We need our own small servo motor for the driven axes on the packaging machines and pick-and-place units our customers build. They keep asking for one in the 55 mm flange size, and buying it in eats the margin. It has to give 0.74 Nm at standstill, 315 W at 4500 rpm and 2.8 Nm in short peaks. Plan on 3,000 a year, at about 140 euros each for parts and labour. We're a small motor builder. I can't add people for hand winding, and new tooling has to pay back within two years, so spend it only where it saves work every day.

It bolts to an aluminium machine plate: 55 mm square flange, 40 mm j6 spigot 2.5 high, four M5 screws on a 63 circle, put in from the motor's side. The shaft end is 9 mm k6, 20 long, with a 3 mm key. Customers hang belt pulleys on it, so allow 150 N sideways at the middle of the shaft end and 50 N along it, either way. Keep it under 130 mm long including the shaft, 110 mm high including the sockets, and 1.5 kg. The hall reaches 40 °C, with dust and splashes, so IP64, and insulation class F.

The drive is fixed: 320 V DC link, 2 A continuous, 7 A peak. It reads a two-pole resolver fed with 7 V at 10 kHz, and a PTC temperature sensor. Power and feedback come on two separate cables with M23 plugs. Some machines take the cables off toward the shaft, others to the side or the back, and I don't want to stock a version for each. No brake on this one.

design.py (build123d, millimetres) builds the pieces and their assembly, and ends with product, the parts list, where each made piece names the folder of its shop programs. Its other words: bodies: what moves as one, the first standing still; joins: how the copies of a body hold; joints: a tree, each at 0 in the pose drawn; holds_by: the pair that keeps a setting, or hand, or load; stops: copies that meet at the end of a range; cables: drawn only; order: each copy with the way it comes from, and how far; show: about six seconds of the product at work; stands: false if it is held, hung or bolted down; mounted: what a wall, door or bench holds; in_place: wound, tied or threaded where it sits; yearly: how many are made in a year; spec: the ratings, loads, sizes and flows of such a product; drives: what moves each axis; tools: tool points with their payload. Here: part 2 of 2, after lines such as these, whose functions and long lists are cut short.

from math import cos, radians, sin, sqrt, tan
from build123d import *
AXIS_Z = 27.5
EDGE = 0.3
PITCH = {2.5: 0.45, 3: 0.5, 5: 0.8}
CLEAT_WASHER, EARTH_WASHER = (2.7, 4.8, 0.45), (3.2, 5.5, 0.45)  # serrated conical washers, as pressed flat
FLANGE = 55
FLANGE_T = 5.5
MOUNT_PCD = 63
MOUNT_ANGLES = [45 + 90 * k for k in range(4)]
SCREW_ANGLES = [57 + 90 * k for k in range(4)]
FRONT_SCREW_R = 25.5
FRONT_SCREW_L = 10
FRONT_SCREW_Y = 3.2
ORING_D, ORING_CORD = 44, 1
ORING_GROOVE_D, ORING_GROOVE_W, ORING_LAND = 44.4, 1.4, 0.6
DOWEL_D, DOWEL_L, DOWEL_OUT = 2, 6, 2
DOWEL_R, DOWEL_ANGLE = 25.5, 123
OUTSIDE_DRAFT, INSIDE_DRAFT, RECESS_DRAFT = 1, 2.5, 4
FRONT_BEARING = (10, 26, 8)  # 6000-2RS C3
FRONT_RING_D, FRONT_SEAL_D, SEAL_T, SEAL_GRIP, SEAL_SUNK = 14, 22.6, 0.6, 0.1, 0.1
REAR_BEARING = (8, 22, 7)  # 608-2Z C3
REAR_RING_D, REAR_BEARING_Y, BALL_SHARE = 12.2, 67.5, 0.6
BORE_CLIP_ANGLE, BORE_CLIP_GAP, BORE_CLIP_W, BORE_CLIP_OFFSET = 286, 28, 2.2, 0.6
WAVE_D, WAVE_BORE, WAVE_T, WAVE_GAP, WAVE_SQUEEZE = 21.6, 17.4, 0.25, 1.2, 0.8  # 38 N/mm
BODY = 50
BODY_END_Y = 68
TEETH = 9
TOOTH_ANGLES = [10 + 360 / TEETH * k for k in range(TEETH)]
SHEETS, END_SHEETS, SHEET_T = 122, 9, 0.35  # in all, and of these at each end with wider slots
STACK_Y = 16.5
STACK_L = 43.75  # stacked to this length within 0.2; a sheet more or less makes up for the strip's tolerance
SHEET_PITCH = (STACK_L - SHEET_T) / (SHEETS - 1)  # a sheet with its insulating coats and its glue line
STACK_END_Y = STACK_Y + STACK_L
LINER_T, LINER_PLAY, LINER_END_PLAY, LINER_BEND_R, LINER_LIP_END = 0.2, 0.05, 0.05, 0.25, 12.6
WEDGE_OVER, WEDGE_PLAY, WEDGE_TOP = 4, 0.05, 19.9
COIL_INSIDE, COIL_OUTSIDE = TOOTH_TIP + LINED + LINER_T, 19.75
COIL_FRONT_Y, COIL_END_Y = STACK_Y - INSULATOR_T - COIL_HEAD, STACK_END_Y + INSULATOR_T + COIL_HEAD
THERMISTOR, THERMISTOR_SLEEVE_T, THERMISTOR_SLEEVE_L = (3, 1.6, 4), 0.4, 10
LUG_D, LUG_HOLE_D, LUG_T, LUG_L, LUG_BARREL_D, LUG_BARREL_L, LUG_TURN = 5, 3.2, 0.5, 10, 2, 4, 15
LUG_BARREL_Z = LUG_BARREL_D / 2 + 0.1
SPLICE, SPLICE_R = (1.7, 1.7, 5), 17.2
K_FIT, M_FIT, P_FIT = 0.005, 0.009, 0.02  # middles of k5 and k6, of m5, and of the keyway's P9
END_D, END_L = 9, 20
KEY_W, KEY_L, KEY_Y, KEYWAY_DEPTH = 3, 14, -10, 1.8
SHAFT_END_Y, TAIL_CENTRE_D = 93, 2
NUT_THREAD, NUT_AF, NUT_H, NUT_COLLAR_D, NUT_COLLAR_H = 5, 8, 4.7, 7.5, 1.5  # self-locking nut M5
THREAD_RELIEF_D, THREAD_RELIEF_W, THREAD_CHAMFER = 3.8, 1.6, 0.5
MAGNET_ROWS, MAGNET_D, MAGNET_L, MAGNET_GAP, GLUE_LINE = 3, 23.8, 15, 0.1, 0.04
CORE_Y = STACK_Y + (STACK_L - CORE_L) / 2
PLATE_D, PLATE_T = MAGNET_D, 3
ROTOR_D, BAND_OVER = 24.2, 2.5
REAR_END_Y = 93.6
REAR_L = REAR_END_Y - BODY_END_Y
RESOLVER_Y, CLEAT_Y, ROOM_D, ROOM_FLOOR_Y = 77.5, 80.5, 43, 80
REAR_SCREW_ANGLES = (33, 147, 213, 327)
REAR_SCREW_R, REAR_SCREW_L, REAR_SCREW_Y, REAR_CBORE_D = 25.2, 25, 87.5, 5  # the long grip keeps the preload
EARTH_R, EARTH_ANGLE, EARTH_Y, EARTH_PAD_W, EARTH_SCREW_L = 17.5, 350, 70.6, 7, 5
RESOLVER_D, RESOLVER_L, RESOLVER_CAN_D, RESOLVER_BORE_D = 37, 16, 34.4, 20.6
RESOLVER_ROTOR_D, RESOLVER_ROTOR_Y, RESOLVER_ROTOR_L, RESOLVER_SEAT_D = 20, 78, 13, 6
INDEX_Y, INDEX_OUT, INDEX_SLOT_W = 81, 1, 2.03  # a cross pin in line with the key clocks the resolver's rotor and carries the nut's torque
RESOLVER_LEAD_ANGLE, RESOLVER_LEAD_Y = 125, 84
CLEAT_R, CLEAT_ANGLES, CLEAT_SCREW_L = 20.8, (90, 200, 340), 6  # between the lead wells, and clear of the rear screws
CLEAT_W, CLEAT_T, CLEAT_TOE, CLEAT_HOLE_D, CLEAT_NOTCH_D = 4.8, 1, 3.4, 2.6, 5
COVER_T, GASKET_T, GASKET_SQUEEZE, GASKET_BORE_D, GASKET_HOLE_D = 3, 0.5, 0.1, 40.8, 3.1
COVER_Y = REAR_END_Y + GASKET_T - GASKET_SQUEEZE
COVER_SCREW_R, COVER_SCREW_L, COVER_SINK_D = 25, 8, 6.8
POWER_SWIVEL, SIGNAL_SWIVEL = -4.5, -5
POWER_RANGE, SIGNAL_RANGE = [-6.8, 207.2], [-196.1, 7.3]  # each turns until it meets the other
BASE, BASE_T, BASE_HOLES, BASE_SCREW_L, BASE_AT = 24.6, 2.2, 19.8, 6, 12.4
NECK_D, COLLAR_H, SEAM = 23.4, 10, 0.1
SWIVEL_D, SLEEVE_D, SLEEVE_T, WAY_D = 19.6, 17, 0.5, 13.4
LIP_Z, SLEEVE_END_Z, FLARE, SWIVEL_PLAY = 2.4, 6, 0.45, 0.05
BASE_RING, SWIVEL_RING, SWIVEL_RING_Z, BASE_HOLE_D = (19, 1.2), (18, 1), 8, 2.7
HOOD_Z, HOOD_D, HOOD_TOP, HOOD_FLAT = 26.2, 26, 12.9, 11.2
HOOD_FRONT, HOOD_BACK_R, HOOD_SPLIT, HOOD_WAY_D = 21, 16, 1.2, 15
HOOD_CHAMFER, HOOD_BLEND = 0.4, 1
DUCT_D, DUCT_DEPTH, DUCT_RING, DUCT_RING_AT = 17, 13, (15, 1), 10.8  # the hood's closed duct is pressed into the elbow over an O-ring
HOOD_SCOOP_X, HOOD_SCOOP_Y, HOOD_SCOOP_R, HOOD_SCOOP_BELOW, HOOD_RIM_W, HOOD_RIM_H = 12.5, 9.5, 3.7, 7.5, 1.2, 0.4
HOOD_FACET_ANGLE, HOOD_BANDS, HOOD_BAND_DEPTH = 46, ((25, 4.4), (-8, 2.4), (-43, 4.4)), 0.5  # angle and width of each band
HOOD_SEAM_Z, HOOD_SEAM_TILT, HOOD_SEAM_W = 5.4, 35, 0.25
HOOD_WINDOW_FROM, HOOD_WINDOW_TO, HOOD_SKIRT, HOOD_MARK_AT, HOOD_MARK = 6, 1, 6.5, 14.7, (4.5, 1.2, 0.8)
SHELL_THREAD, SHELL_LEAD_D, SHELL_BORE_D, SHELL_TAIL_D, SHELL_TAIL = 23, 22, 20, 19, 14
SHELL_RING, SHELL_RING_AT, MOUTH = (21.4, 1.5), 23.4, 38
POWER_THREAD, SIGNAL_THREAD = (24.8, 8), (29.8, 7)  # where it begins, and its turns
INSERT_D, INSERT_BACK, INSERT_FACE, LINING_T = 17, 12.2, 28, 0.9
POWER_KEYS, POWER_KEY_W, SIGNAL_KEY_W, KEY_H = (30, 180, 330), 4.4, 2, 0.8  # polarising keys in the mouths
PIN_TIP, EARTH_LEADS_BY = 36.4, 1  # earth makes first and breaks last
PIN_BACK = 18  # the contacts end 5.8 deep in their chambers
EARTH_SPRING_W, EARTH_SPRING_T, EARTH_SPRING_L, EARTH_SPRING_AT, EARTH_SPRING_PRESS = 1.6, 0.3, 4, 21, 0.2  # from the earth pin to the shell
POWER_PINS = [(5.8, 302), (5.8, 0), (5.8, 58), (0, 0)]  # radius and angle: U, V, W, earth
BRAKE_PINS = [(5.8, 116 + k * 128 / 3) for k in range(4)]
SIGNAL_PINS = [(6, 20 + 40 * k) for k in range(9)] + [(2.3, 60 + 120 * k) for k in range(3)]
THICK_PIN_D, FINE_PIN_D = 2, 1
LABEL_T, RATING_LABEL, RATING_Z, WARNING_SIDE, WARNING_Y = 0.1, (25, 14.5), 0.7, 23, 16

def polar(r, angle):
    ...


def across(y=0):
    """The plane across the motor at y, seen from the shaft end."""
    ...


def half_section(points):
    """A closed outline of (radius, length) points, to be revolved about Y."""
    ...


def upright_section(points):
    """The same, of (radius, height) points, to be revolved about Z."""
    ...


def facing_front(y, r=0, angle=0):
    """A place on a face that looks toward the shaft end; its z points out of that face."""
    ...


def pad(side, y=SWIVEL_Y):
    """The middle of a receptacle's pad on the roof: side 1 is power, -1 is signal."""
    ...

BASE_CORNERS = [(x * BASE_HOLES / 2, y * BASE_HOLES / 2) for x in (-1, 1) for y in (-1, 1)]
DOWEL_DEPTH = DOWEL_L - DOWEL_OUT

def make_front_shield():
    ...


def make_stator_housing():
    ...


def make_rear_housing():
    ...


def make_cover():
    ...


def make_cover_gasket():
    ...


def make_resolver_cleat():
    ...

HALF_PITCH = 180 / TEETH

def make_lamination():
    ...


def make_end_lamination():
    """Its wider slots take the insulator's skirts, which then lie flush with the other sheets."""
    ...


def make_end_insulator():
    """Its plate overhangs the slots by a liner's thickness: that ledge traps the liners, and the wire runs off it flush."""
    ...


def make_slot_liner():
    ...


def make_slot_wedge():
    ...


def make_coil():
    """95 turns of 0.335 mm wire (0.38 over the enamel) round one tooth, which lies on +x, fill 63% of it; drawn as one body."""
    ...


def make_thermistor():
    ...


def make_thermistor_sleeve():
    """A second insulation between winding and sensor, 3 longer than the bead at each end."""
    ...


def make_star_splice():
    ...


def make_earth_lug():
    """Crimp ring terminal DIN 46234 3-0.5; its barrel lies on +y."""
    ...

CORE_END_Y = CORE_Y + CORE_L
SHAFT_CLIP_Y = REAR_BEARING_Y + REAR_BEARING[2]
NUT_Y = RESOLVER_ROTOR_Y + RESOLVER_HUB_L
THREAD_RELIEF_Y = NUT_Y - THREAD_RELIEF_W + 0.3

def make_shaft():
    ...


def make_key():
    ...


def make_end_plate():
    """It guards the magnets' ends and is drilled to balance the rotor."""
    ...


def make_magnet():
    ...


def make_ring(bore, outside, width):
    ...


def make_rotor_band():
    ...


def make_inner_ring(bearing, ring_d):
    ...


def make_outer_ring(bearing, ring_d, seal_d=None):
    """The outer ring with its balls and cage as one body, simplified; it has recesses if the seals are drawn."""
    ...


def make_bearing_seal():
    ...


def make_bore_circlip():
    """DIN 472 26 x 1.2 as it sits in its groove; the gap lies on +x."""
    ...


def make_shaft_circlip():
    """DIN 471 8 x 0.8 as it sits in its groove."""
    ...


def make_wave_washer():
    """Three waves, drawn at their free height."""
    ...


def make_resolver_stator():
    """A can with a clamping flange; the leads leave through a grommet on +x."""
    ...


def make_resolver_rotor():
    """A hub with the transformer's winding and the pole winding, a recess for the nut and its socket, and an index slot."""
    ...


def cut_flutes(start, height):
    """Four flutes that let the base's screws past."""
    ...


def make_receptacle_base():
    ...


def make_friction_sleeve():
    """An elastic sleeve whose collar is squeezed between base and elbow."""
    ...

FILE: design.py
def make_receptacle_elbow():
    """The hollow neck, flared under the base's lip."""
    neck, top, journal, sleeve, way = NECK_D / 2, HOOD_Z - HOOD_SPLIT, SWIVEL_D / 2, SLEEVE_D / 2, WAY_D / 2
    foot, step, groove = COLLAR_H + SEAM, SLEEVE_END_Z + 0.2, journal - 0.75 * SWIVEL_RING[1]
    with BuildPart() as elbow:
        revolve(upright_section([(way + 0.6, 0.2), (sleeve + FLARE, 0.2), (sleeve + FLARE, 0.2 + FLARE), (sleeve, 0.2 + 2 * FLARE), (sleeve, step), (journal, step), (journal, SWIVEL_RING_Z - 0.7), (groove, SWIVEL_RING_Z - 0.7),
                                 (groove, SWIVEL_RING_Z + 0.7), (journal, SWIVEL_RING_Z + 0.7), (journal, foot), (neck - EDGE, foot), (neck, foot + EDGE), (neck, top), (way, top), (way, 0.8)]), Axis.Z)
        add(cut_flutes(foot, top), mode=Mode.SUBTRACT)
        # Seat for the hood's duct, and the saddle that keeps it from turning
        with Locations((0, 0, HOOD_Z - DUCT_DEPTH)):
            Cylinder(DUCT_D / 2, DUCT_DEPTH, align=(Align.CENTER, Align.CENTER, Align.MIN), mode=Mode.SUBTRACT)
        with BuildSketch(across()):
            with Locations((0, HOOD_Z)):
                Circle(DUCT_D / 2 + SWIVEL_PLAY)
        extrude(amount=NECK_D, mode=Mode.SUBTRACT)
        with Locations([(side * HOOD_SCOOP_X, -HOOD_SCOOP_Y, HOOD_Z - HOOD_SCOOP_BELOW) for side in (1, -1)]):
            Cylinder(HOOD_SCOOP_R, HOOD_Z, align=(Align.CENTER, Align.CENTER, Align.MIN), mode=Mode.SUBTRACT)
    return elbow.part


def make_receptacle_hood():
    """Its own origin lies where the mouth's axis crosses the swivel."""
    r, back, duct, groove = HOOD_D / 2, NECK_D / 2, DUCT_D / 2, DUCT_D / 2 - 0.8 * DUCT_RING[1]
    scoops = [(side * HOOD_SCOOP_X, -HOOD_SCOOP_Y) for side in (1, -1)]
    with BuildPart() as hood:
        with BuildSketch(across(back)):
            Circle(r)
            Polygon(polar(r, HOOD_FACET_ANGLE), (HOOD_FLAT / 2, HOOD_TOP), (-HOOD_FLAT / 2, HOOD_TOP), polar(r, 180 - HOOD_FACET_ANGLE), align=None)
        extrude(amount=back + HOOD_FRONT)
        chamfer(hood.faces().sort_by(Axis.Y)[0].edges(), HOOD_CHAMFER)
        # Rounded back
        with BuildSketch():
            with Locations((0, back - HOOD_BACK_R)):
                Circle(HOOD_BACK_R)
                Rectangle(2 * HOOD_D, HOOD_D, align=(Align.CENTER, Align.MAX))
        extrude(amount=HOOD_D, both=True, mode=Mode.INTERSECT)
        fillet(hood.faces().sort_by(Axis.Y)[-1].outer_wire().edges(), HOOD_BLEND)
        # Shallow grip bands along both sides
        with BuildSketch(across(back)):
            for angle, width in HOOD_BANDS:
                with Locations([Rot(0, 0, a) * Pos(r, 0) for a in (angle, 180 - angle)]):
                    RectangleRounded(2 * HOOD_BAND_DEPTH, width, EDGE)
        extrude(amount=back + HOOD_FRONT, mode=Mode.SUBTRACT)
        # Scoops for the screwdriver, each with a raised rim
        with BuildPart(mode=Mode.PRIVATE) as rims:
            with Locations(scoops):
                Cylinder(HOOD_SCOOP_R + HOOD_RIM_W, HOOD_TOP, align=(Align.CENTER, Align.CENTER, Align.MIN))
            Cylinder(r + HOOD_RIM_H, 2 * HOOD_FRONT, rotation=(90, 0, 0), mode=Mode.INTERSECT)
        add(rims.part)
        with Locations(scoops):
            Cylinder(HOOD_SCOOP_R, 2 * HOOD_D, mode=Mode.SUBTRACT)
        # A slanting seam crosses each scoop
        for x, y in scoops:
            with BuildSketch(Plane.XY.offset(HOOD_SEAM_Z).shift_origin((x, y, HOOD_SEAM_Z)).rotated((-HOOD_SEAM_TILT, 0, 0))):
                Ellipse(HOOD_SCOOP_R + HOOD_SEAM_W, (HOOD_SCOOP_R + HOOD_SEAM_W) / cos(radians(HOOD_SEAM_TILT)))
            extrude(amount=HOOD_SEAM_W, dir=(0, 0, 1), mode=Mode.SUBTRACT)
        # The seat on the elbow, and the windows where the elbow shows
        with Locations((0, 0, -HOOD_SPLIT)):
            Cylinder(back + 0.05, HOOD_D, align=(Align.CENTER, Align.CENTER, Align.MAX), mode=Mode.SUBTRACT)
        with BuildSketch(Plane.YZ):
            Polygon((-HOOD_SCOOP_Y, -r - 1), (back + 1, -r - 1), (back + 1, -HOOD_SKIRT), (HOOD_SKIRT - HOOD_SPLIT - HOOD_WINDOW_TO, -HOOD_SKIRT),
                    (-HOOD_WINDOW_TO, -HOOD_SPLIT), (-HOOD_WINDOW_FROM, -HOOD_SPLIT), (-HOOD_SCOOP_Y, -HOOD_SCOOP_BELOW), align=None)
        extrude(amount=HOOD_D, both=True, mode=Mode.SUBTRACT)
        # Index mark
        with Locations((0, -HOOD_MARK_AT, HOOD_TOP)):
            Box(*HOOD_MARK, mode=Mode.SUBTRACT)
        # The duct, closed all round from the shell to its ring in the elbow
        revolve(upright_section([(0, 0), (duct, 0), (duct, 0.7 - DUCT_RING_AT), (groove, 0.7 - DUCT_RING_AT), (groove, -0.7 - DUCT_RING_AT), (duct, -0.7 - DUCT_RING_AT),
                                 (duct, EDGE - DUCT_DEPTH), (duct - EDGE, -DUCT_DEPTH), (0, -DUCT_DEPTH)]), Axis.Z)
        with BuildSketch(across(-1)):
            Circle(duct - SWIVEL_PLAY)
        extrude(amount=SHELL_TAIL - 1)
        # Bores for the shell, the insert and the leads
        revolve(half_section([(0, -HOOD_FRONT), (SHELL_TAIL_D / 2, -HOOD_FRONT), (SHELL_TAIL_D / 2, -SHELL_TAIL), (HOOD_WAY_D / 2, -SHELL_TAIL), (HOOD_WAY_D / 2, -1), (0, -1)]), Axis.Y, mode=Mode.SUBTRACT)
        with Locations((0, 0, HOOD_WAY_D / 2 + EDGE)):
            Cylinder(WAY_D / 2, HOOD_D, align=(Align.CENTER, Align.CENTER, Align.MAX), mode=Mode.SUBTRACT)
    return hood.part


def polarising_keys(bore, angles, width, end):
    """Ribs along the inside of a mouth, from the insert's face to end."""
    with BuildPart(mode=Mode.PRIVATE) as keys:
        with BuildSketch(across(-INSERT_FACE)):
            with Locations([Rot(0, 0, a) * Pos(bore, 0) for a in angles]):
                Rectangle(bore, width)
            Circle(bore + EDGE, mode=Mode.INTERSECT)
            Circle(bore - KEY_H, mode=Mode.SUBTRACT)
        extrude(amount=end - INSERT_FACE)
    return keys.part


def make_receptacle_shell(start, turns):
    """The nose that takes an M23 x 1 plug, with the groove of its ring and the collar behind it; the thread's turns are plain rings."""
    crest, root, ring = SHELL_THREAD / 2, SHELL_LEAD_D / 2, SHELL_RING[0] / 2
    thread = [p for k in range(turns) for p in ((root, -start - k), (crest, -start - k - 0.5))]
    with BuildPart() as shell:
        revolve(half_section([(INSERT_D / 2, -SHELL_TAIL), (SHELL_TAIL_D / 2, -SHELL_TAIL), (SHELL_TAIL_D / 2, -HOOD_FRONT), (crest + 0.9, -HOOD_FRONT), (crest + 0.9, 1.2 - SHELL_RING_AT), (crest + 0.5, 0.8 - SHELL_RING_AT),
                              (ring, 0.8 - SHELL_RING_AT), (ring, -SHELL_RING_AT - 0.8), (root, -SHELL_RING_AT - 0.8), *thread, (root, -start - turns), (root, EDGE - MOUTH), (root - EDGE, -MOUTH),
                              (SHELL_BORE_D / 2, -MOUTH), (SHELL_BORE_D / 2, 2 - INSERT_FACE), (INSERT_D / 2, 2 - INSERT_FACE)]), Axis.Y)
    return shell.part


def make_power_shell():
    return make_receptacle_shell(*POWER_THREAD)


def make_signal_shell():
    with BuildPart() as shell:
        add(make_receptacle_shell(*SIGNAL_THREAD))
        add(polarising_keys(SHELL_BORE_D / 2, [90], SIGNAL_KEY_W, MOUTH - EDGE))
    return shell.part


def make_insert(lining_end, pins):
    """The contact carrier, with a chamber for each contact and a lining that reaches toward the mouth."""
    r, lining = INSERT_D / 2, SHELL_BORE_D / 2
    with BuildPart() as insert:
        revolve(half_section([(0, -INSERT_BACK), (HOOD_WAY_D / 2, -INSERT_BACK), (HOOD_WAY_D / 2, -SHELL_TAIL), (r, -SHELL_TAIL), (r, 2 - INSERT_FACE), (lining, 2 - INSERT_FACE),
                              (lining, -lining_end), (lining - LINING_T, -lining_end), (lining - LINING_T, -INSERT_FACE), (0, -INSERT_FACE)]), Axis.Y)
        for d, places in pins:
            with Locations([facing_front(-INSERT_FACE, *place) for place in places]):
                Hole(d / 2, INSERT_FACE)
    return insert.part


def make_power_insert():
    with BuildPart() as insert:
        add(make_insert(MOUTH - 0.2, [(THICK_PIN_D, POWER_PINS), (FINE_PIN_D, BRAKE_PINS)]))
        add(polarising_keys(SHELL_BORE_D / 2 - LINING_T, POWER_KEYS, POWER_KEY_W, MOUTH - 0.2))
        # Pocket of the earth spring, on the side away from the phases
        with Locations((0, -EARTH_SPRING_AT, 0)):
            Box(INSERT_D, EARTH_SPRING_L + EARTH_SPRING_T, EARTH_SPRING_W, align=(Align.MAX, Align.MAX, Align.CENTER), mode=Mode.SUBTRACT)
    return insert.part


def make_signal_insert():
    with BuildPart() as insert:
        add(make_insert(INSERT_FACE + 4, [(FINE_PIN_D, SIGNAL_PINS)]))
        # The shell's key clocks it
        with Locations((0, -INSERT_FACE, 0)):
            Box(SIGNAL_KEY_W, MOUTH, SHELL_BORE_D, align=(Align.CENTER, Align.MAX, Align.MIN), mode=Mode.SUBTRACT)
    return insert.part


def make_earth_spring():
    """It earths the shell, and through it hood and elbow; its leaf is drawn into the shell's bore."""
    pin, knee, tip, t = THICK_PIN_D / 2, INSERT_D / 2 - 1, INSERT_D / 2 + EARTH_SPRING_PRESS, EARTH_SPRING_T
    with BuildPart() as spring:
        extrude(half_section([(-pin, 0), (-knee, 0), (-tip, -EARTH_SPRING_L), (t - tip, -EARTH_SPRING_L), (t - knee, -t), (-pin - t, -t), (-pin - t, -EARTH_SPRING_L), (-pin, -EARTH_SPRING_L)]), EARTH_SPRING_W / 2, both=True)
    return spring.part


def make_pin(d):
    with BuildPart() as pin:
        Cylinder(d / 2, PIN_TIP - PIN_BACK, align=(Align.CENTER, Align.CENTER, Align.MIN))
        fillet(pin.edges().sort_by(Axis.Z)[-1], 0.4 * d)
    return pin.part


# ---------------------------------------------------------------- standard parts and labels


def shank(d, length, start=0):
    tip = 0.12 * d
    return upright_section([(0, -start), (d / 2, -start), (d / 2, tip - length), (d / 2 - tip, -length), (0, -length)])


def make_cap_screw(d, length):
    """ISO 4762"""
    head, key = {2.5: (4.5, 2), 3: (5.5, 2.5)}[d]
    with BuildPart() as screw:
        Cylinder(head / 2, d, align=(Align.CENTER, Align.CENTER, Align.MIN))
        chamfer(screw.edges().sort_by(Axis.Z)[-1], d / 10)
        revolve(shank(d, length), Axis.Z)
        with BuildSketch(Plane.XY.offset(d)):
            RegularPolygon(key / 2, 6, major_radius=False)
        extrude(amount=-0.55 * d, mode=Mode.SUBTRACT)
    return screw.part


def make_pan_screw(length):
    """ISO 7045 M3"""
    d, head, height = 3, 5.6, 2.4
    with BuildPart() as screw:
        Cylinder(head / 2, height, align=(Align.CENTER, Align.CENTER, Align.MIN))
        fillet(screw.edges().sort_by(Axis.Z)[-1], height / 2)
        revolve(shank(d, length), Axis.Z)
        with BuildSketch(Plane.XY.offset(height)):
            Rectangle(d, d / 4)
            Rectangle(d / 4, d)
        extrude(amount=-0.55 * height, mode=Mode.SUBTRACT)
    return screw.part


def make_countersunk_screw(length):
    """ISO 10642 M3"""
    d, head, key = 3, 6.72, 2
    cone = (head - d) / 2
    with BuildPart() as screw:
        revolve(upright_section([(0, 0), (head / 2, 0), (d / 2, -cone), (0, -cone)]), Axis.Z)
        revolve(shank(d, length, cone), Axis.Z)
        with BuildSketch():
            RegularPolygon(key / 2, 6, major_radius=False)
        extrude(amount=-1.3, mode=Mode.SUBTRACT)
    return screw.part


def make_nut():
    with BuildPart() as nut:
        with BuildSketch():
            RegularPolygon(NUT_AF / 2, 6, major_radius=False)
            Circle(NUT_THREAD / 2, mode=Mode.SUBTRACT)
        extrude(amount=NUT_H)
        with Locations((0, 0, NUT_H)):
            add(make_ring(NUT_THREAD, NUT_COLLAR_D, NUT_COLLAR_H))
        chamfer(nut.faces().sort_by(Axis.Z)[-1].outer_wire().edges(), NUT_COLLAR_H / 3)
    return nut.part


def make_dowel():
    with BuildPart() as dowel:
        Cylinder((DOWEL_D + K_FIT) / 2, DOWEL_L, align=(Align.CENTER, Align.CENTER, Align.MIN))
        chamfer(dowel.edges().filter_by(GeomType.CIRCLE), 0.2)
    return dowel.part


def make_o_ring(bore, cord):
    with BuildPart() as ring:
        Torus((bore + cord) / 2, cord / 2)
    return ring.part


def make_rating_label():
    with BuildPart() as label:
        with BuildSketch(Plane.YZ):
            RectangleRounded(*RATING_LABEL, 1.5)
        extrude(amount=LABEL_T)
    return label.part


def make_warning_label():
    with BuildPart() as label:
        with BuildSketch() as outline:
            RegularPolygon(WARNING_SIDE / sqrt(3), 3, rotation=90)
            fillet(outline.vertices(), 0.7)
        extrude(amount=LABEL_T)
    return label.part


# ---------------------------------------------------------------- places

MOTOR = Pos(0, 0, AXIS_Z)


def at(y, angle=0):
    """On the motor's axis at station y, turned so that +x points along the angle."""
    return MOTOR * Pos(0, y, 0) * Rot(0, -angle, 0)


def forward(y, r=0, angle=0):
    """The same, off the axis by r, with z toward the shaft end."""
    return at(y, angle) * Pos(r, 0, 0) * Rot(90, 0, 0)


def rearward(y, r=0, angle=0):
    return at(y, angle) * Pos(r, 0, 0) * Rot(-90, 0, 0)


POWER_PAD, SIGNAL_PAD = MOTOR * pad(1), MOTOR * pad(-1)
POWER_ELBOW, SIGNAL_ELBOW = POWER_PAD * Rot(0, 0, POWER_SWIVEL), SIGNAL_PAD * Rot(0, 0, SIGNAL_SWIVEL)
POWER_HOOD, SIGNAL_HOOD = POWER_ELBOW * Pos(0, 0, HOOD_Z), SIGNAL_ELBOW * Pos(0, 0, HOOD_Z)
PADS, ELBOWS, HOODS = (POWER_PAD, SIGNAL_PAD), (POWER_ELBOW, SIGNAL_ELBOW), (POWER_HOOD, SIGNAL_HOOD)
EARTH_POINT = forward(EARTH_Y, EARTH_R, EARTH_ANGLE) * Rot(0, 0, LUG_TURN)
COIL_MIDDLE = (COIL_INSIDE + COIL_OUTSIDE) / 2
THERMISTOR_ANGLES, SPLICE_ANGLE = TOOTH_ANGLES[3:6], TOOTH_ANGLES[7]  # one thermistor on each phase
THERMISTOR_PLACES = [at(COIL_END_Y, a) * Pos(COIL_MIDDLE, 0, 0) for a in THERMISTOR_ANGLES]
SHEET_PLACES = [rearward(STACK_Y + k * SHEET_PITCH, 0, TOOTH_ANGLES[0]) for k in range(SHEETS)]
POWER_PIN_BACKS = [PIN_BACK, PIN_BACK, PIN_BACK, PIN_BACK + EARTH_LEADS_BY]
ORING_AT = ORING_LAND + ORING_GROOVE_W / 2

if __name__ == "__main__":
    lamination, end_lamination, insulator = make_lamination(), make_end_lamination(), make_end_insulator()
    liner, wedge, coil, thermistor, thermistor_sleeve = make_slot_liner(), make_slot_wedge(), make_coil(), make_thermistor(), make_thermistor_sleeve()
    end_plate, magnet, seal, cleat, dowel = make_end_plate(), make_magnet(), make_bearing_seal(), make_resolver_cleat(), make_dowel()
    base, sleeve, elbow, hood = make_receptacle_base(), make_friction_sleeve(), make_receptacle_elbow(), make_receptacle_hood()
    thick_pin, fine_pin = make_pin(THICK_PIN_D), make_pin(FINE_PIN_D)
    body_ring, base_ring, swivel_ring, shell_ring = make_o_ring(ORING_D, ORING_CORD), make_o_ring(*BASE_RING), make_o_ring(*SWIVEL_RING), make_o_ring(*SHELL_RING)
    duct_ring, cleat_washer = make_o_ring(*DUCT_RING), make_ring(*CLEAT_WASHER)
    front_screw, rear_screw = make_cap_screw(3, FRONT_SCREW_L), make_cap_screw(2.5, REAR_SCREW_L)
    cleat_screw, base_screw, cover_screw = make_cap_screw(2.5, CLEAT_SCREW_L), make_cap_screw(2.5, BASE_SCREW_L), make_countersunk_screw(COVER_SCREW_L)

    assembly = Compound(children=[
        at(FLANGE_T) * make_stator_housing(),  # Stator housing-1
        at(0) * make_front_shield(),  # Front shield-1
        at(BODY_END_Y) * make_rear_housing(),  # Rear housing-1
        rearward(REAR_END_Y - GASKET_SQUEEZE / 2) * make_cover_gasket(),  # Cover gasket-1
        rearward(COVER_Y) * make_cover(),  # Cover-1
        *[rearward(y) * body_ring for y in (FLANGE_T + ORING_AT, BODY_END_Y - ORING_AT)],  # Body O-ring
        *[rearward(y, DOWEL_R, DOWEL_ANGLE) * dowel for y in (FLANGE_T - DOWEL_OUT, BODY_END_Y - DOWEL_DEPTH)],  # Dowel
        *[forward(FRONT_SCREW_Y, FRONT_SCREW_R, a) * front_screw for a in SCREW_ANGLES],  # Front screw
        *[rearward(REAR_SCREW_Y, REAR_SCREW_R, a) * rear_screw for a in REAR_SCREW_ANGLES],  # Rear screw
        *[rearward(COVER_Y + COVER_T - 0.04, COVER_SCREW_R, a) * cover_screw for a in MOUNT_ANGLES],  # Cover screw
        *[place * lamination for place in SHEET_PLACES[END_SHEETS:-END_SHEETS]],  # Lamination
        *[place * end_lamination for place in SHEET_PLACES[:END_SHEETS] + SHEET_PLACES[-END_SHEETS:]],  # End lamination
        forward(STACK_Y, 0, TOOTH_ANGLES[0]) * insulator,  # End insulator-1
        rearward(STACK_END_Y, 0, TOOTH_ANGLES[0]) * insulator,  # End insulator-2
        *[rearward(STACK_Y + LINER_END_PLAY, 0, a + HALF_PITCH) * liner for a in TOOTH_ANGLES],  # Slot liner
        *[rearward(STACK_Y - WEDGE_OVER, 0, a + HALF_PITCH) * wedge for a in TOOTH_ANGLES],  # Slot wedge
        *[at(STACK_Y + STACK_L / 2, a) * coil for a in TOOTH_ANGLES],  # Coil
        *[place * thermistor_sleeve for place in THERMISTOR_PLACES],  # Thermistor sleeve
        *[place * Pos(0, THERMISTOR_SLEEVE_T, 0) * thermistor for place in THERMISTOR_PLACES],  # Thermistor
        at(COIL_END_Y, SPLICE_ANGLE) * Pos(SPLICE_R, 0, 0) * make_star_splice(),  # Star splice-1
        EARTH_POINT * make_earth_lug(),  # Earth lug-1
        EARTH_POINT * Pos(0, 0, LUG_T) * make_ring(*EARTH_WASHER),  # Earth washer-1
        EARTH_POINT * Pos(0, 0, LUG_T + EARTH_WASHER[2]) * make_pan_screw(EARTH_SCREW_L),  # Earth screw-1
        at(0) * make_shaft(),  # Shaft-1
        at(KEY_Y) * Pos(0, 0, END_D / 2 - KEYWAY_DEPTH) * make_key(),  # Key-1
        at(INDEX_Y) * Pos(0, 0, RESOLVER_SEAT_D / 2 + INDEX_OUT - DOWEL_L) * dowel,  # Dowel-3
        *[rearward(y) * end_plate for y in (CORE_Y - PLATE_T, CORE_END_Y)],  # End plate
        *[rearward(CORE_Y + MAGNET_GAP + row * (MAGNET_L + MAGNET_GAP)) * magnet for row in range(MAGNET_ROWS)],  # Magnet
        rearward(CORE_Y - BAND_OVER) * make_rotor_band(),  # Rotor band-1
        rearward(0) * make_inner_ring(FRONT_BEARING, FRONT_RING_D),  # Front inner ring-1
        rearward(0) * make_outer_ring(FRONT_BEARING, FRONT_RING_D, FRONT_SEAL_D),  # Front outer ring-1
        *[place * seal for place in (forward(SEAL_T + SEAL_SUNK), rearward(FRONT_BEARING[2] - SEAL_T - SEAL_SUNK))],  # Bearing seal
        forward(0, 0, BORE_CLIP_ANGLE) * make_bore_circlip(),  # Bore circlip-1
        rearward(REAR_BEARING_Y) * make_inner_ring(REAR_BEARING, REAR_RING_D),  # Rear inner ring-1
        rearward(REAR_BEARING_Y) * make_outer_ring(REAR_BEARING, REAR_RING_D),  # Rear outer ring-1
        rearward(SHAFT_CLIP_Y) * make_shaft_circlip(),  # Shaft circlip-1
        rearward(SHAFT_CLIP_Y - WAVE_SQUEEZE / 2) * make_wave_washer(),  # Wave washer-1
        at(RESOLVER_ROTOR_Y) * make_resolver_rotor(),  # Resolver rotor-1
        rearward(NUT_Y) * make_nut(),  # Resolver nut-1
        at(RESOLVER_Y, RESOLVER_LEAD_ANGLE) * make_resolver_stator(),  # Resolver stator-1
        *[rearward(CLEAT_Y, CLEAT_R, a) * cleat for a in CLEAT_ANGLES],  # Resolver cleat
        *[rearward(CLEAT_Y + CLEAT_T, CLEAT_R, a) * cleat_washer for a in CLEAT_ANGLES],  # Cleat washer
        *[rearward(CLEAT_Y + CLEAT_T + CLEAT_WASHER[2], CLEAT_R, a) * cleat_screw for a in CLEAT_ANGLES],  # Cleat screw
        *[place * base for place in PADS],  # Receptacle base
        *[place * Pos(0, 0, 0.4 * BASE_RING[1]) * base_ring for place in PADS],  # Base ring
        *[place * sleeve for place in PADS],  # Friction sleeve
        *[place * Pos(*corner, BASE_T) * base_screw for place in PADS for corner in BASE_CORNERS],  # Base screw
        *[place * elbow for place in ELBOWS],  # Receptacle elbow
        *[place * Pos(0, 0, SWIVEL_RING_Z) * swivel_ring for place in ELBOWS],  # Swivel ring
        *[place * hood for place in HOODS],  # Receptacle hood
        *[place * Pos(0, 0, -DUCT_RING_AT) * duct_ring for place in HOODS],  # Hood ring
        POWER_HOOD * make_power_shell(),  # Power shell-1
        SIGNAL_HOOD * make_signal_shell(),  # Signal shell-1
        *[place * facing_front(-SHELL_RING_AT) * shell_ring for place in HOODS],  # Shell ring
        POWER_HOOD * make_power_insert(),  # Power insert-1
        SIGNAL_HOOD * make_signal_insert(),  # Signal insert-1
        *[POWER_HOOD * facing_front(-back, *pin) * thick_pin for pin, back in zip(POWER_PINS, POWER_PIN_BACKS)],  # Power pin
        POWER_HOOD * Pos(0, -EARTH_SPRING_AT, 0) * make_earth_spring(),  # Earth spring-1
        *[POWER_HOOD * facing_front(-PIN_BACK, *pin) * fine_pin for pin in BRAKE_PINS],  # Spare pin
        *[SIGNAL_HOOD * facing_front(-PIN_BACK, *pin) * fine_pin for pin in SIGNAL_PINS],  # Signal pin
        at(BODY_END_Y) * Pos(BODY / 2, 0, 0) * Rot(0, 0, OUTSIDE_DRAFT) * Pos(0, REAR_L / 2, RATING_Z) * make_rating_label(),  # Rating label-1
        at(WARNING_Y) * Pos(0, 0, BODY / 2) * make_warning_label(),  # Warning label-1
    ])


def plug_thread(start, turns):
    """M23 x 1, for the coupling nut of the drive cable's plug."""
    return {"male": True, "d": SHELL_THREAD, "pitch": 1, "from": [0, -start, 0], "to": [0, -start - turns, 0]}


RECEPTACLE = "M23 angled swivel receptacle 630 V 20 A"  # one name for both; the twelve-pin insert is rated 160 V 7 A
BLACK = "#2b2b2c paint"
pieces = {
    "Stator housing": {"folder": "stator_housing", "material": "aluminium 6063-T6", "finish": BLACK},
    "Front shield": {"folder": "front_shield", "material": "aluminium A380", "finish": "aluminium"},
    "Rear housing": {"folder": "rear_housing", "material": "aluminium A380", "finish": BLACK},
    "Cover": {"folder": "cover", "material": "aluminium 5052-H32", "finish": BLACK},
    "Cover gasket": {"folder": "cover_gasket", "material": "rubber FKM", "finish": "black rubber"},
    "Lamination": {"folder": "lamination", "material": "electrical steel M270-35A", "finish": "steel"},
    "End lamination": {"folder": "end_lamination", "material": "electrical steel M270-35A", "finish": "steel"},
    "End insulator": {"folder": "end_insulator", "material": "PPS-GF40", "finish": "#e8e4d8 plastic"},
    "Slot liner": {"folder": "slot_liner", "material": "card", "finish": "white plastic", "flexible": True},  # calendered aramid paper, good for 200 C
    "Slot wedge": {"folder": "slot_wedge", "material": "card", "finish": "white plastic", "flexible": True},  # the same aramid paper
    "Shaft": {"folder": "shaft", "material": "steel C45", "finish": "steel", "threads": [{"male": True, "d": NUT_THREAD, "pitch": PITCH[NUT_THREAD], "from": [0, THREAD_RELIEF_Y + THREAD_RELIEF_W, 0], "to": [0, SHAFT_END_Y, 0]}]},
    "End plate": {"folder": "end_plate", "material": "brass C360", "finish": "brass"},
    "Resolver cleat": {"folder": "resolver_cleat", "material": "steel DC01", "finish": "zinc steel"},
    "Coil": {"bought": "enamelled copper wire 0.335 mm grade 2 class H, 95 turns", "material": "copper", "finish": "copper", "grams": 8.6},
    "Thermistor": {"bought": "triple PTC thermistor 150 C DIN 44082, beads and leads with reinforced insulation, tested at 4 kV", "material": "epoxy resin", "finish": "#3060a0 plastic", "grams": 0.05},
    "Thermistor sleeve": {"bought": "acrylic-coated glass sleeving, class F, 0.4 wall, 10 long, 4 kV", "material": "glass fabric", "finish": "white plastic", "grams": 0.08},
    "Star splice": {"bought": "insulated crimp splice for enamelled wire, 0.2 to 0.5 mm2, class F", "material": "copper", "finish": "white plastic", "grams": 0.08},
    "Earth lug": {"bought": "ring terminal DIN 46234 3-0.5, for M3 and 0.5 mm2", "material": "copper", "finish": "tin", "grams": 0.2},
    "Magnet": {"bought": "NdFeB ring magnet N42SH 23.8 x 18.5 x 15, radially oriented", "material": "NdFeB", "finish": "nickel", "grams": 19.8},
    "Rotor band": {"bought": "aramid cord, wound wet with epoxy resin", "material": "aramid cord", "finish": "#c8a830 plastic", "grams": 1, "flexible": True},  # limp while it is wound and hard once cured
    "Key": {"bought": "parallel key DIN 6885 A 3x3x14", "material": "steel C45", "finish": "steel", "grams": 0.9},
    "Front inner ring": {"bought": "BEARING 6000"},
    "Front outer ring": {"bought": "BEARING 6000"},
    "Bearing seal": {"bought": "contact seal 14 x 22.6 x 0.6, as fitted to the front bearing", "material": "rubber FKM", "finish": "#8e2f26 rubber", "grams": 0.3},
    "Rear inner ring": {"bought": "BEARING 608"},
    "Rear outer ring": {"bought": "BEARING 608"},
    "Bore circlip": {"bought": "circlip DIN 472 26x1.2", "material": "spring steel", "finish": "blackened steel", "grams": 1.6, "flexible": True},
    "Shaft circlip": {"bought": "circlip DIN 471 8x0.8", "material": "spring steel", "finish": "blackened steel", "grams": 0.2, "flexible": True},
    "Wave washer": {"bought": "wave spring washer 17.4 x 21.6 x 0.25, 2 high, 30 N at 1.2", "material": "spring steel", "finish": "blackened steel", "grams": 0.3, "flexible": True},
    "Resolver stator": {"bought": "frameless resolver size 15, two-pole, 7 V 10 kHz", "material": "steel", "finish": "steel", "grams": 54},
    "Resolver rotor": {"bought": "frameless resolver size 15, two-pole, 7 V 10 kHz", "material": "steel", "finish": "#55703a paint", "grams": 19},
    "Resolver nut": {"bought": "ISO7040 M5"},
    "Receptacle base": {"bought": RECEPTACLE, "material": "zinc", "finish": BLACK, "grams": 10},
    "Friction sleeve": {"bought": RECEPTACLE, "material": "rubber FKM", "finish": "black rubber", "grams": 0.4},
    "Receptacle elbow": {"bought": RECEPTACLE, "material": "zinc", "finish": BLACK, "grams": 28},
    "Receptacle hood": {"bought": RECEPTACLE, "material": "zinc", "finish": BLACK, "grams": 38},
    "Power shell": {"bought": RECEPTACLE, "material": "brass", "finish": "nickel", "grams": 16, "threads": [plug_thread(*POWER_THREAD)]},
    "Signal shell": {"bought": RECEPTACLE, "material": "brass", "finish": "nickel", "grams": 16, "threads": [plug_thread(*SIGNAL_THREAD)]},
    "Power insert": {"bought": RECEPTACLE, "material": "PA6-GF30 V0", "finish": "#7a1f1c plastic", "grams": 5},
    "Signal insert": {"bought": RECEPTACLE, "material": "PA6-GF30 V0", "finish": "#8a9a62 plastic", "grams": 5},
    "Power pin": {"bought": RECEPTACLE, "material": "brass", "finish": "gold", "grams": 0.6},
    "Spare pin": {"bought": RECEPTACLE, "material": "brass", "finish": "gold", "grams": 0.15},
    "Signal pin": {"bought": RECEPTACLE, "material": "brass", "finish": "gold", "grams": 0.15},
    "Base ring": {"bought": RECEPTACLE, "material": "rubber FKM", "finish": "black rubber", "grams": 0.1},
    "Swivel ring": {"bought": RECEPTACLE, "material": "rubber FKM", "finish": "black rubber", "grams": 0.1},
    "Earth spring": {"bought": RECEPTACLE, "material": "phosphor bronze", "finish": "tin", "grams": 0.06, "flexible": True},
    "Hood ring": {"bought": RECEPTACLE, "material": "rubber FKM", "finish": "black rubber", "grams": 0.1},
    "Shell ring": {"bought": RECEPTACLE, "material": "rubber FKM", "finish": "black rubber", "grams": 0.2},
    "Body O-ring": {"bought": f"ORING {ORING_D}x{ORING_CORD}", "material": "rubber FKM"},
    "Dowel": {"bought": f"ISO2338 {DOWEL_D}x{DOWEL_L}"},
    # All screws are bought with a patch of thread-locking adhesive, but for the earth screw and the cleats', which have lock washers
    "Front screw": {"bought": f"ISO4762 M3x{FRONT_SCREW_L}", "finish": "zinc steel"},
    "Rear screw": {"bought": f"ISO4762 M2.5x{REAR_SCREW_L}", "finish": "zinc steel"},
    "Cleat washer": {"bought": "serrated lock washer 2.7 x 4.8 x 0.45", "material": "spring steel", "finish": "blackened steel", "grams": 0.04},
    "Earth washer": {"bought": "serrated lock washer 3.2 x 5.5 x 0.45", "material": "spring steel", "finish": "zinc steel", "grams": 0.05},
    "Cleat screw": {"bought": f"ISO4762 M2.5x{CLEAT_SCREW_L}", "finish": "zinc steel"},
    "Earth screw": {"bought": f"ISO7045 M3x{EARTH_SCREW_L}", "finish": "zinc steel"},
    "Base screw": {"bought": f"ISO4762 M2.5x{BASE_SCREW_L}", "finish": "blackened steel"},

    "Cover screw": {"bought": f"ISO10642 M3x{COVER_SCREW_L}", "finish": "blackened steel"},
    "Rating label": {"bought": "self-adhesive polyester label 25 x 14.5", "material": "PET", "finish": "white plastic", "grams": 0.05},
    "Warning label": {"bought": "self-adhesive polyester warning triangle 23", "material": "PET", "finish": "#e6c619 plastic", "grams": 0.03},
}


def copies(piece, count, first=1):
    return [f"{piece}-{k}" for k in range(first, first + count)]


def point(place, x=0, y=0, z=0):
    return [round(v, 3) for v in (place * Pos(x, y, z)).position]


def way(place, x, y, z):
    return [round(v, 4) for v in (place * Pos(x, y, z)).position - place.position]


FRONT, REAR, UP = [0, -1, 0], [0, 1, 0], [0, 0, 1]
SHEET_COPIES = copies("End lamination", END_SHEETS) + copies("Lamination", SHEETS - 2 * END_SHEETS) + copies("End lamination", END_SHEETS, END_SHEETS + 1)
MAGNET_COPIES, COIL_COPIES = copies("Magnet", MAGNET_ROWS), copies("Coil", TEETH)
SENSORS = list(zip(copies("Thermistor", 3), copies("Thermistor sleeve", 3), copies("Coil", 3, 4)))
POWER_HEAD = ["Receptacle hood-1", "Hood ring-1", "Power shell-1", "Shell ring-1", "Power insert-1", "Earth spring-1", *copies("Power pin", len(POWER_PINS)), *copies("Spare pin", len(BRAKE_PINS))]
SIGNAL_HEAD = ["Receptacle hood-2", "Hood ring-2", "Signal shell-1", "Shell ring-2", "Signal insert-1", *copies("Signal pin", len(SIGNAL_PINS))]


def on_stator(r, angle, y, heading):
    """A cable's point on the frame; it heads (outward, round anticlockwise, rearward)."""
    return ["frame", point(at(y, angle), r), way(at(y, angle), heading[0], heading[2], heading[1])]


def to_pin(side, pin, back=PIN_BACK):
    """A lead's way up through the swivel and round into its pin."""
    k, (x, z) = (0 if side == 1 else 1), polar(*pin)
    body, lane = ("power elbow", "signal elbow")[k], (LANE_SHARE * x, LANE_SHARE * z)
    return [["frame", point(PADS[k], *lane, -1), way(PADS[k], 0, 0, 1)],
            [body, point(ELBOWS[k], *lane, HOOD_Z + z - LEAD_BEND_R), way(ELBOWS[k], 0, 0, 1)],
            [body, point(HOODS[k], x, lane[1] - LEAD_BEND_R, z), way(HOODS[k], 0, -1, 0)],
            *[[body, point(HOODS[k], x, -y, z), way(HOODS[k], 0, -1, 0)] for y in (INSERT_BACK, back)]]


def from_thermistor(k, end, inward=False):
    """A lead's way between a bead and the mouth of its sleeve; end is 1 anticlockwise and -1 clockwise."""
    place, high = THERMISTOR_PLACES[k], THERMISTOR_SLEEVE_T + THERMISTOR[1] / 2
    points = [["frame", point(place, 0, high, end * length / 2), way(place, 0, 0, -end if inward else end)] for length in (THERMISTOR[2], THERMISTOR_SLEEVE_L)]
    return points[::-1] if inward else points


def cable(d, colour, *through):
    return {"d": d, "finish": colour, "through": list(through)}


def coil_link(start, end_angle, r):
    """The winding wire in its sleeve, from one coil's finish, round over the front coil heads, to the start of the next in its phase."""
    span = end_angle - start
    return [on_stator(r, start + LINK_ANGLE, COIL_FRONT_Y, (0, 1, -0.3)),
            *[on_stator(r, start + span * k / 4, COIL_FRONT_Y - SLEEVED_D, (0, 1, 0)) for k in (1, 2, 3)],
            on_stator(r, end_angle - LINK_ANGLE, COIL_FRONT_Y, (0, 1, 0.3))]


LEAD_D, SIGNAL_D, SLEEVED_D = 1.1, 0.8, 0.8  # 0.34 mm2 and 0.14 mm2 PTFE leads, and the winding wire in its sleeve
PASS_R, PASS_Y, LANE_SHARE, LEAD_BEND_R, LINK_ANGLE, LINK_LANES = 19, 75, 0.55, 5, 5, (16.8, 17.7, 18.6)
RETURN_Y = 70.8  # the last thermistor's lead runs back in the rear housing's recess
RESOLVER_EXITS = [(-0.55, -1.1), (0.55, -1.1), (0.55, 0), (-0.55, 0), (0.55, 1.1), (-0.55, 1.1)]  # three pairs in the grommet
PHASE_STARTS = [(TOOTH_ANGLES[1] + 6, 0, 56), (TOOTH_ANGLES[0] + 6, 1, 50), (TOOTH_ANGLES[2] - 4, -1, 62)]  # U, V, W: where each leaves its coil, which way round, and its place in the opening

# Supply and signals; the drive, with its current limit, thermal trip and safe torque off, stands in a cabinet
#   U, V, W: 3 x 230 V from the drive's 320 V DC link, 1.55 A rated, 6.7 A peak; power pins 1 to 3, 0.34 mm2 leads to coils 2, 1 and 3
#   Phase U is coils 2, 5, 8 in series, V 1, 4, 7 and W 3, 6, 9; coils 7 to 9 end in the star splice
#   The sequence U, V, W turns the shaft clockwise, seen from its end (IEC 60034-8), and the resolver counts up that way
#   12 ohms between phases; warm, 29 V per 1000 rpm and 0.48 Nm/A, and 2.8 Nm at the peak current
#   The leads are laced to the coil heads before the varnish, which relieves their joints
#   Earth: power pin 4, to the lug under a screw of its own on bare metal, and by the earth spring to the receptacle's shell; the four spare pins are for the brake version
#   Resolver: 7 V 10 kHz 50 mA from the drive on signal pins 5 and 6; cosine on 1 and 2, sine on 3 and 4
#   Thermistors: three in series, on coils 4 (V), 5 (U) and 6 (W); signal pins 7 and 8, to the drive's PTC input; pins 9 to 12 are unused
cables = [
    *[cable(LEAD_D, colour, on_stator(COIL_MIDDLE + 0.5, start, COIL_END_Y + (LEAD_D / 2 if turn else 0), (0, turn, 0.15 if turn else 1)), on_stator(PASS_R, slot, PASS_Y - 2, (0.1, 0, 1)), *to_pin(1, pin))
      for (start, turn, slot), pin, colour in zip(PHASE_STARTS, POWER_PINS, ("black plastic", "brown plastic", "grey plastic"))],
    cable(LEAD_D, "#8fb020 plastic", ["frame", point(EARTH_POINT, 0, LUG_L, LUG_BARREL_Z), way(EARTH_POINT, 0, 1, 0)], on_stator(PASS_R + 0.2, 43, PASS_Y - 1.5, (0, 0.15, 1)), *to_pin(1, POWER_PINS[3], POWER_PIN_BACKS[3])),
    *[cable(SLEEVED_D, "white plastic", *coil_link(TOOTH_ANGLES[k], TOOTH_ANGLES[k + 3], LINK_LANES[k % 3])) for k in range(6)],
    *[cable(SLEEVED_D, "white plastic", on_stator(COIL_MIDDLE, SPLICE_ANGLE - turn * 36, COIL_END_Y + SLEEVED_D / 2, (0, turn, 0.15)), on_stator(SPLICE_R + 0.2, SPLICE_ANGLE - turn * 8.3, COIL_END_Y + SPLICE[1] / 2, (0, turn, 0))) for turn in (1, -1)],
    cable(SLEEVED_D, "white plastic", on_stator(COIL_INSIDE + SLEEVED_D / 2, SPLICE_ANGLE, COIL_END_Y + SLEEVED_D / 2, (1, 0, 0.3)), on_stator(SPLICE_R - SPLICE[0] / 2, SPLICE_ANGLE, COIL_END_Y + SPLICE[1] / 2, (1, 0, 0))),
    *[cable(SIGNAL_D, colour, ["frame", point(at(RESOLVER_LEAD_Y, RESOLVER_LEAD_ANGLE), RESOLVER_CAN_D / 2 + 0.6, *RESOLVER_EXITS[k]), way(at(0, RESOLVER_LEAD_ANGLE), 1, 0, 0)], *to_pin(-1, SIGNAL_PINS[k]))
      for k, colour in enumerate(("red plastic", "black plastic", "yellow plastic", "blue plastic", "white plastic", "orange plastic"))],
    cable(SIGNAL_D, "blue plastic", *from_thermistor(0, -1), on_stator(PASS_R - 1, 105, RETURN_Y - 2, (0, 0, 1)), on_stator(PASS_R, 116, PASS_Y - 1.5, (0.1, 0.3, 1)), *to_pin(-1, SIGNAL_PINS[6])),
    *[cable(SIGNAL_D, "yellow plastic", *from_thermistor(k, 1), *from_thermistor(k + 1, -1, inward=True)) for k in (0, 1)],
    cable(SIGNAL_D, "blue plastic", *from_thermistor(2, 1), on_stator(SPLICE_R, 236, RETURN_Y - 2.6, (0, 0, 1)), *[on_stator(SPLICE_R, a, RETURN_Y, (0, -1, 0)) for a in (226, 200, 175, 148)],
          on_stator(PASS_R, 130, PASS_Y - 1, (0.2, -0.3, 1)), *to_pin(-1, SIGNAL_PINS[7])),
]


def put(what, side, travel):
    return {"put": what if isinstance(what, list) else [what], "from": side, "travel": travel}


def receptacle_steps(k, side):
    up = way(PADS[k], 0, 0, 1)
    n = k + 1
    return [put([f"Receptacle base-{n}", f"Base ring-{n}", f"Friction sleeve-{n}", f"Receptacle elbow-{n}", f"Swivel ring-{n}"], up, 30), put(copies("Base screw", 4, 4 * k + 1), up, 35)]


product = {
    "name": "Brushless AC servo motor",
    "yearly": 3000,
    "pieces": pieces,
    "bodies": {
        "frame": ["Stator housing-1"],
        "rotor": ["Shaft-1", "Key-1", "Dowel-3", *copies("End plate", 2), *MAGNET_COPIES, "Rotor band-1", "Front inner ring-1", "Rear inner ring-1", "Shaft circlip-1", "Resolver rotor-1", "Resolver nut-1"],
        "power elbow": ["Receptacle elbow-1", "Swivel ring-1", *POWER_HEAD],
        "signal elbow": ["Receptacle elbow-2", "Swivel ring-2", *SIGNAL_HEAD],
    },
    "joins": [
        *[[a, b, "glue"] for a, b in zip(SHEET_COPIES, SHEET_COPIES[1:])],  # dots of adhesive between the insulated sheets, cured with the stack pressed on a mandrel
        *[[sheet, "Stator housing-1", "press"] for sheet in SHEET_COPIES],  # the housing is shrunk on at 180 C
        *[[coil, insulator, "glue"] for coil in COIL_COPIES for insulator in copies("End insulator", 2)],  # the baked varnish
        *[[paper, coil, "glue"] for piece in ("Slot liner", "Slot wedge") for paper, coil in zip(copies(piece, TEETH), COIL_COPIES)],
        *[join for bead, sleeve, coil in SENSORS for join in ([bead, sleeve, "glue"], [sleeve, coil, "glue"])],  # laced down and varnished
        ["Star splice-1", "Coil-8", "glue"],
        *[[dowel, "Stator housing-1", "press"] for dowel in copies("Dowel", 2)],
        *[[part, "Shaft-1", "press"] for part in ("Key-1", "Dowel-3", "End plate-1", "End plate-2", "Front inner ring-1", "Rear inner ring-1")],
        *[[magnet, "Shaft-1", "glue"] for magnet in MAGNET_COPIES],  # heat-curing elastic adhesive, which stretches as the shaft cools
        *[["Rotor band-1", plate, "glue"] for plate in copies("End plate", 2)],
        *[[seal, "Front outer ring-1", "press"] for seal in copies("Bearing seal", 2)],  # the bearing comes with them fitted
        ["Front outer ring-1", "Front shield-1", "glue"],  # retaining compound
        ["Rating label-1", "Rear housing-1", "glue"], ["Warning label-1", "Stator housing-1", "glue"],
    ],
    "joints": [
        {"name": "shaft", "type": "hinge", "on": "frame", "moves": "rotor", "at": [0, FRONT_BEARING[2] / 2, AXIS_Z], "axis": FRONT},
        # A swivel's range is what its neighbour leaves it as drawn; alone it turns 300 degrees
        {"name": "power swivel", "type": "hinge", "on": "frame", "moves": "power elbow", "at": point(POWER_PAD, z=COLLAR_H / 2), "axis": way(POWER_PAD, 0, 0, 1), "range": POWER_RANGE, "holds_by": ["Friction sleeve-1", "Receptacle elbow-1"]},
        {"name": "signal swivel", "type": "hinge", "on": "frame", "moves": "signal elbow", "at": point(SIGNAL_PAD, z=COLLAR_H / 2), "axis": way(SIGNAL_PAD, 0, 0, 1), "range": SIGNAL_RANGE, "holds_by": ["Friction sleeve-2", "Receptacle elbow-2"]},
    ],
    "stops": [{"joint": joint, "at": end, "between": copies("Receptacle hood", 2)} for joint, ends in (("power swivel", POWER_RANGE), ("signal swivel", SIGNAL_RANGE)) for end in ends],
    "drives": [{"joint": "shaft", "by": ["Coil-1", "Magnet-1"], "rated": 0.74, "peak": 2.8, "speed": 4500 * 6, "brake": False}],  # 0.74 Nm at stall and 0.67 at 4500 rpm
    "tools": [{"on": "Shaft-1", "at": [0, KEY_Y, AXIS_Z], "payload_kg": 15}],
    "cables": cables,
    "order": [
        {"put": [SHEET_COPIES[0]]}, *[put(sheet, REAR, 2) for sheet in SHEET_COPIES[1:]],
        put("End insulator-1", FRONT, 5), put(copies("Slot liner", TEETH), REAR, 48), put("End insulator-2", REAR, 5),
        {"put": COIL_COPIES, "in_place": "wound"}, put(copies("Slot wedge", TEETH), REAR, 55), put("Star splice-1", REAR, 5),
        *[step for (bead, sleeve, _), place in zip(SENSORS, THERMISTOR_PLACES)
          for step in ({"group": bead.lower(), "steps": [{"put": [bead]}, put(sleeve, way(place, 0, 0, 1), THERMISTOR_SLEEVE_L)]}, put(f"@{bead.lower()}", REAR, 5))],
        put("Stator housing-1", REAR, 62),
        put("Dowel-1", FRONT, 10), put("Dowel-2", REAR, 10),
        {"group": "rear shield", "steps": [{"put": ["Rear housing-1"]}, put("Body O-ring-2", FRONT, 10), put("Earth lug-1", FRONT, 10), put("Earth washer-1", FRONT, 10), put("Earth screw-1", FRONT, 15), put("Wave washer-1", FRONT, 15)]},
        put("@rear shield", REAR, 20), put(copies("Rear screw", 4), REAR, 35),
        {"group": "rotor", "steps": [
            {"put": ["Shaft-1"]}, put("End plate-1", FRONT, 40), *[put(magnet, REAR, 80) for magnet in MAGNET_COPIES],
            put("End plate-2", REAR, 40), {"put": ["Rotor band-1"], "in_place": "wound"},
            put(["Rear inner ring-1", "Rear outer ring-1"], REAR, 35), put("Shaft circlip-1", REAR, 25), put("Dowel-3", UP, 10),
            {"group": "front shield", "steps": [
                {"put": ["Front shield-1"]}, put("Body O-ring-1", REAR, 10),
                {"group": "front bearing", "steps": [{"put": ["Front inner ring-1", "Front outer ring-1"]}, put("Bearing seal-1", FRONT, 5), put("Bearing seal-2", REAR, 5)]},
                put("@front bearing", FRONT, 15), put("Bore circlip-1", FRONT, 10)]},
            put("@front shield", FRONT, 35)]},
        put("@rotor", FRONT, 92), put(copies("Front screw", 4), FRONT, 20),
        put("Resolver rotor-1", REAR, 25), put("Resolver nut-1", REAR, 10), put("Resolver stator-1", REAR, 25),
        *receptacle_steps(0, 1), *receptacle_steps(1, -1),
        # Each hood comes with its shell and insert; the pins are crimped to the leads and pushed in before it is pressed into the elbow
        put(POWER_HEAD, way(POWER_PAD, 0, 0, 1), 30), put(SIGNAL_HEAD, way(SIGNAL_PAD, 0, 0, 1), 30),
        # Phasing: stack, magnets and resolver rotor are all clocked, so the resolver stands within 5 degrees of its zero. Direct current from U to V
        # locks the rotor, the resolver's stator is turned until its sine is nil, and only then are the cleats screwed down
        put(copies("Resolver cleat", 3), REAR, 20), put(copies("Cleat washer", 3), REAR, 20), put(copies("Cleat screw", 3), REAR, 25),
        put("Cover gasket-1", REAR, 10), put("Cover-1", REAR, 10), put(copies("Cover screw", 4), REAR, 15),
        put("Key-1", UP, 10), put("Rating label-1", [1, 0, 0], 10), put("Warning label-1", UP, 5),
    ],
    "show": [{"move": {"power swivel": 180, "signal swivel": -170}, "seconds": 1.5}, {"move": {"shaft": 1080}, "seconds": 2, "steady": True},
             {"move": {"shaft": 990}, "seconds": 0.5}, {"move": {"shaft": 360}, "seconds": 1}, {"move": {"power swivel": 0, "signal swivel": 0, "shaft": 0}, "seconds": 1.5}],
    "stands": False,
    "mounted": ["Front shield-1"],
    "spec": {
        "size": [FLANGE, END_L + COVER_Y + COVER_T, None], "grams": 1200, "volts": 230, "watts": 315, "ip": 64,
        "mates": [["Front shield-1", f"PCD {MOUNT_PCD}"], ["Power shell-1", "M23x1"], ["Signal shell-1", "M23x1"]],
        "loads": [{"on": "Shaft-1", "newtons": 150, "way": [0, 0, -1], "at": [0, KEY_Y, AXIS_Z]}, {"on": "Shaft-1", "newtons": 50, "way": REAR, "at": [0, KEY_Y, AXIS_Z]},
                  {"joint": "shaft", "newton_metres": 2.8}],
    },
}
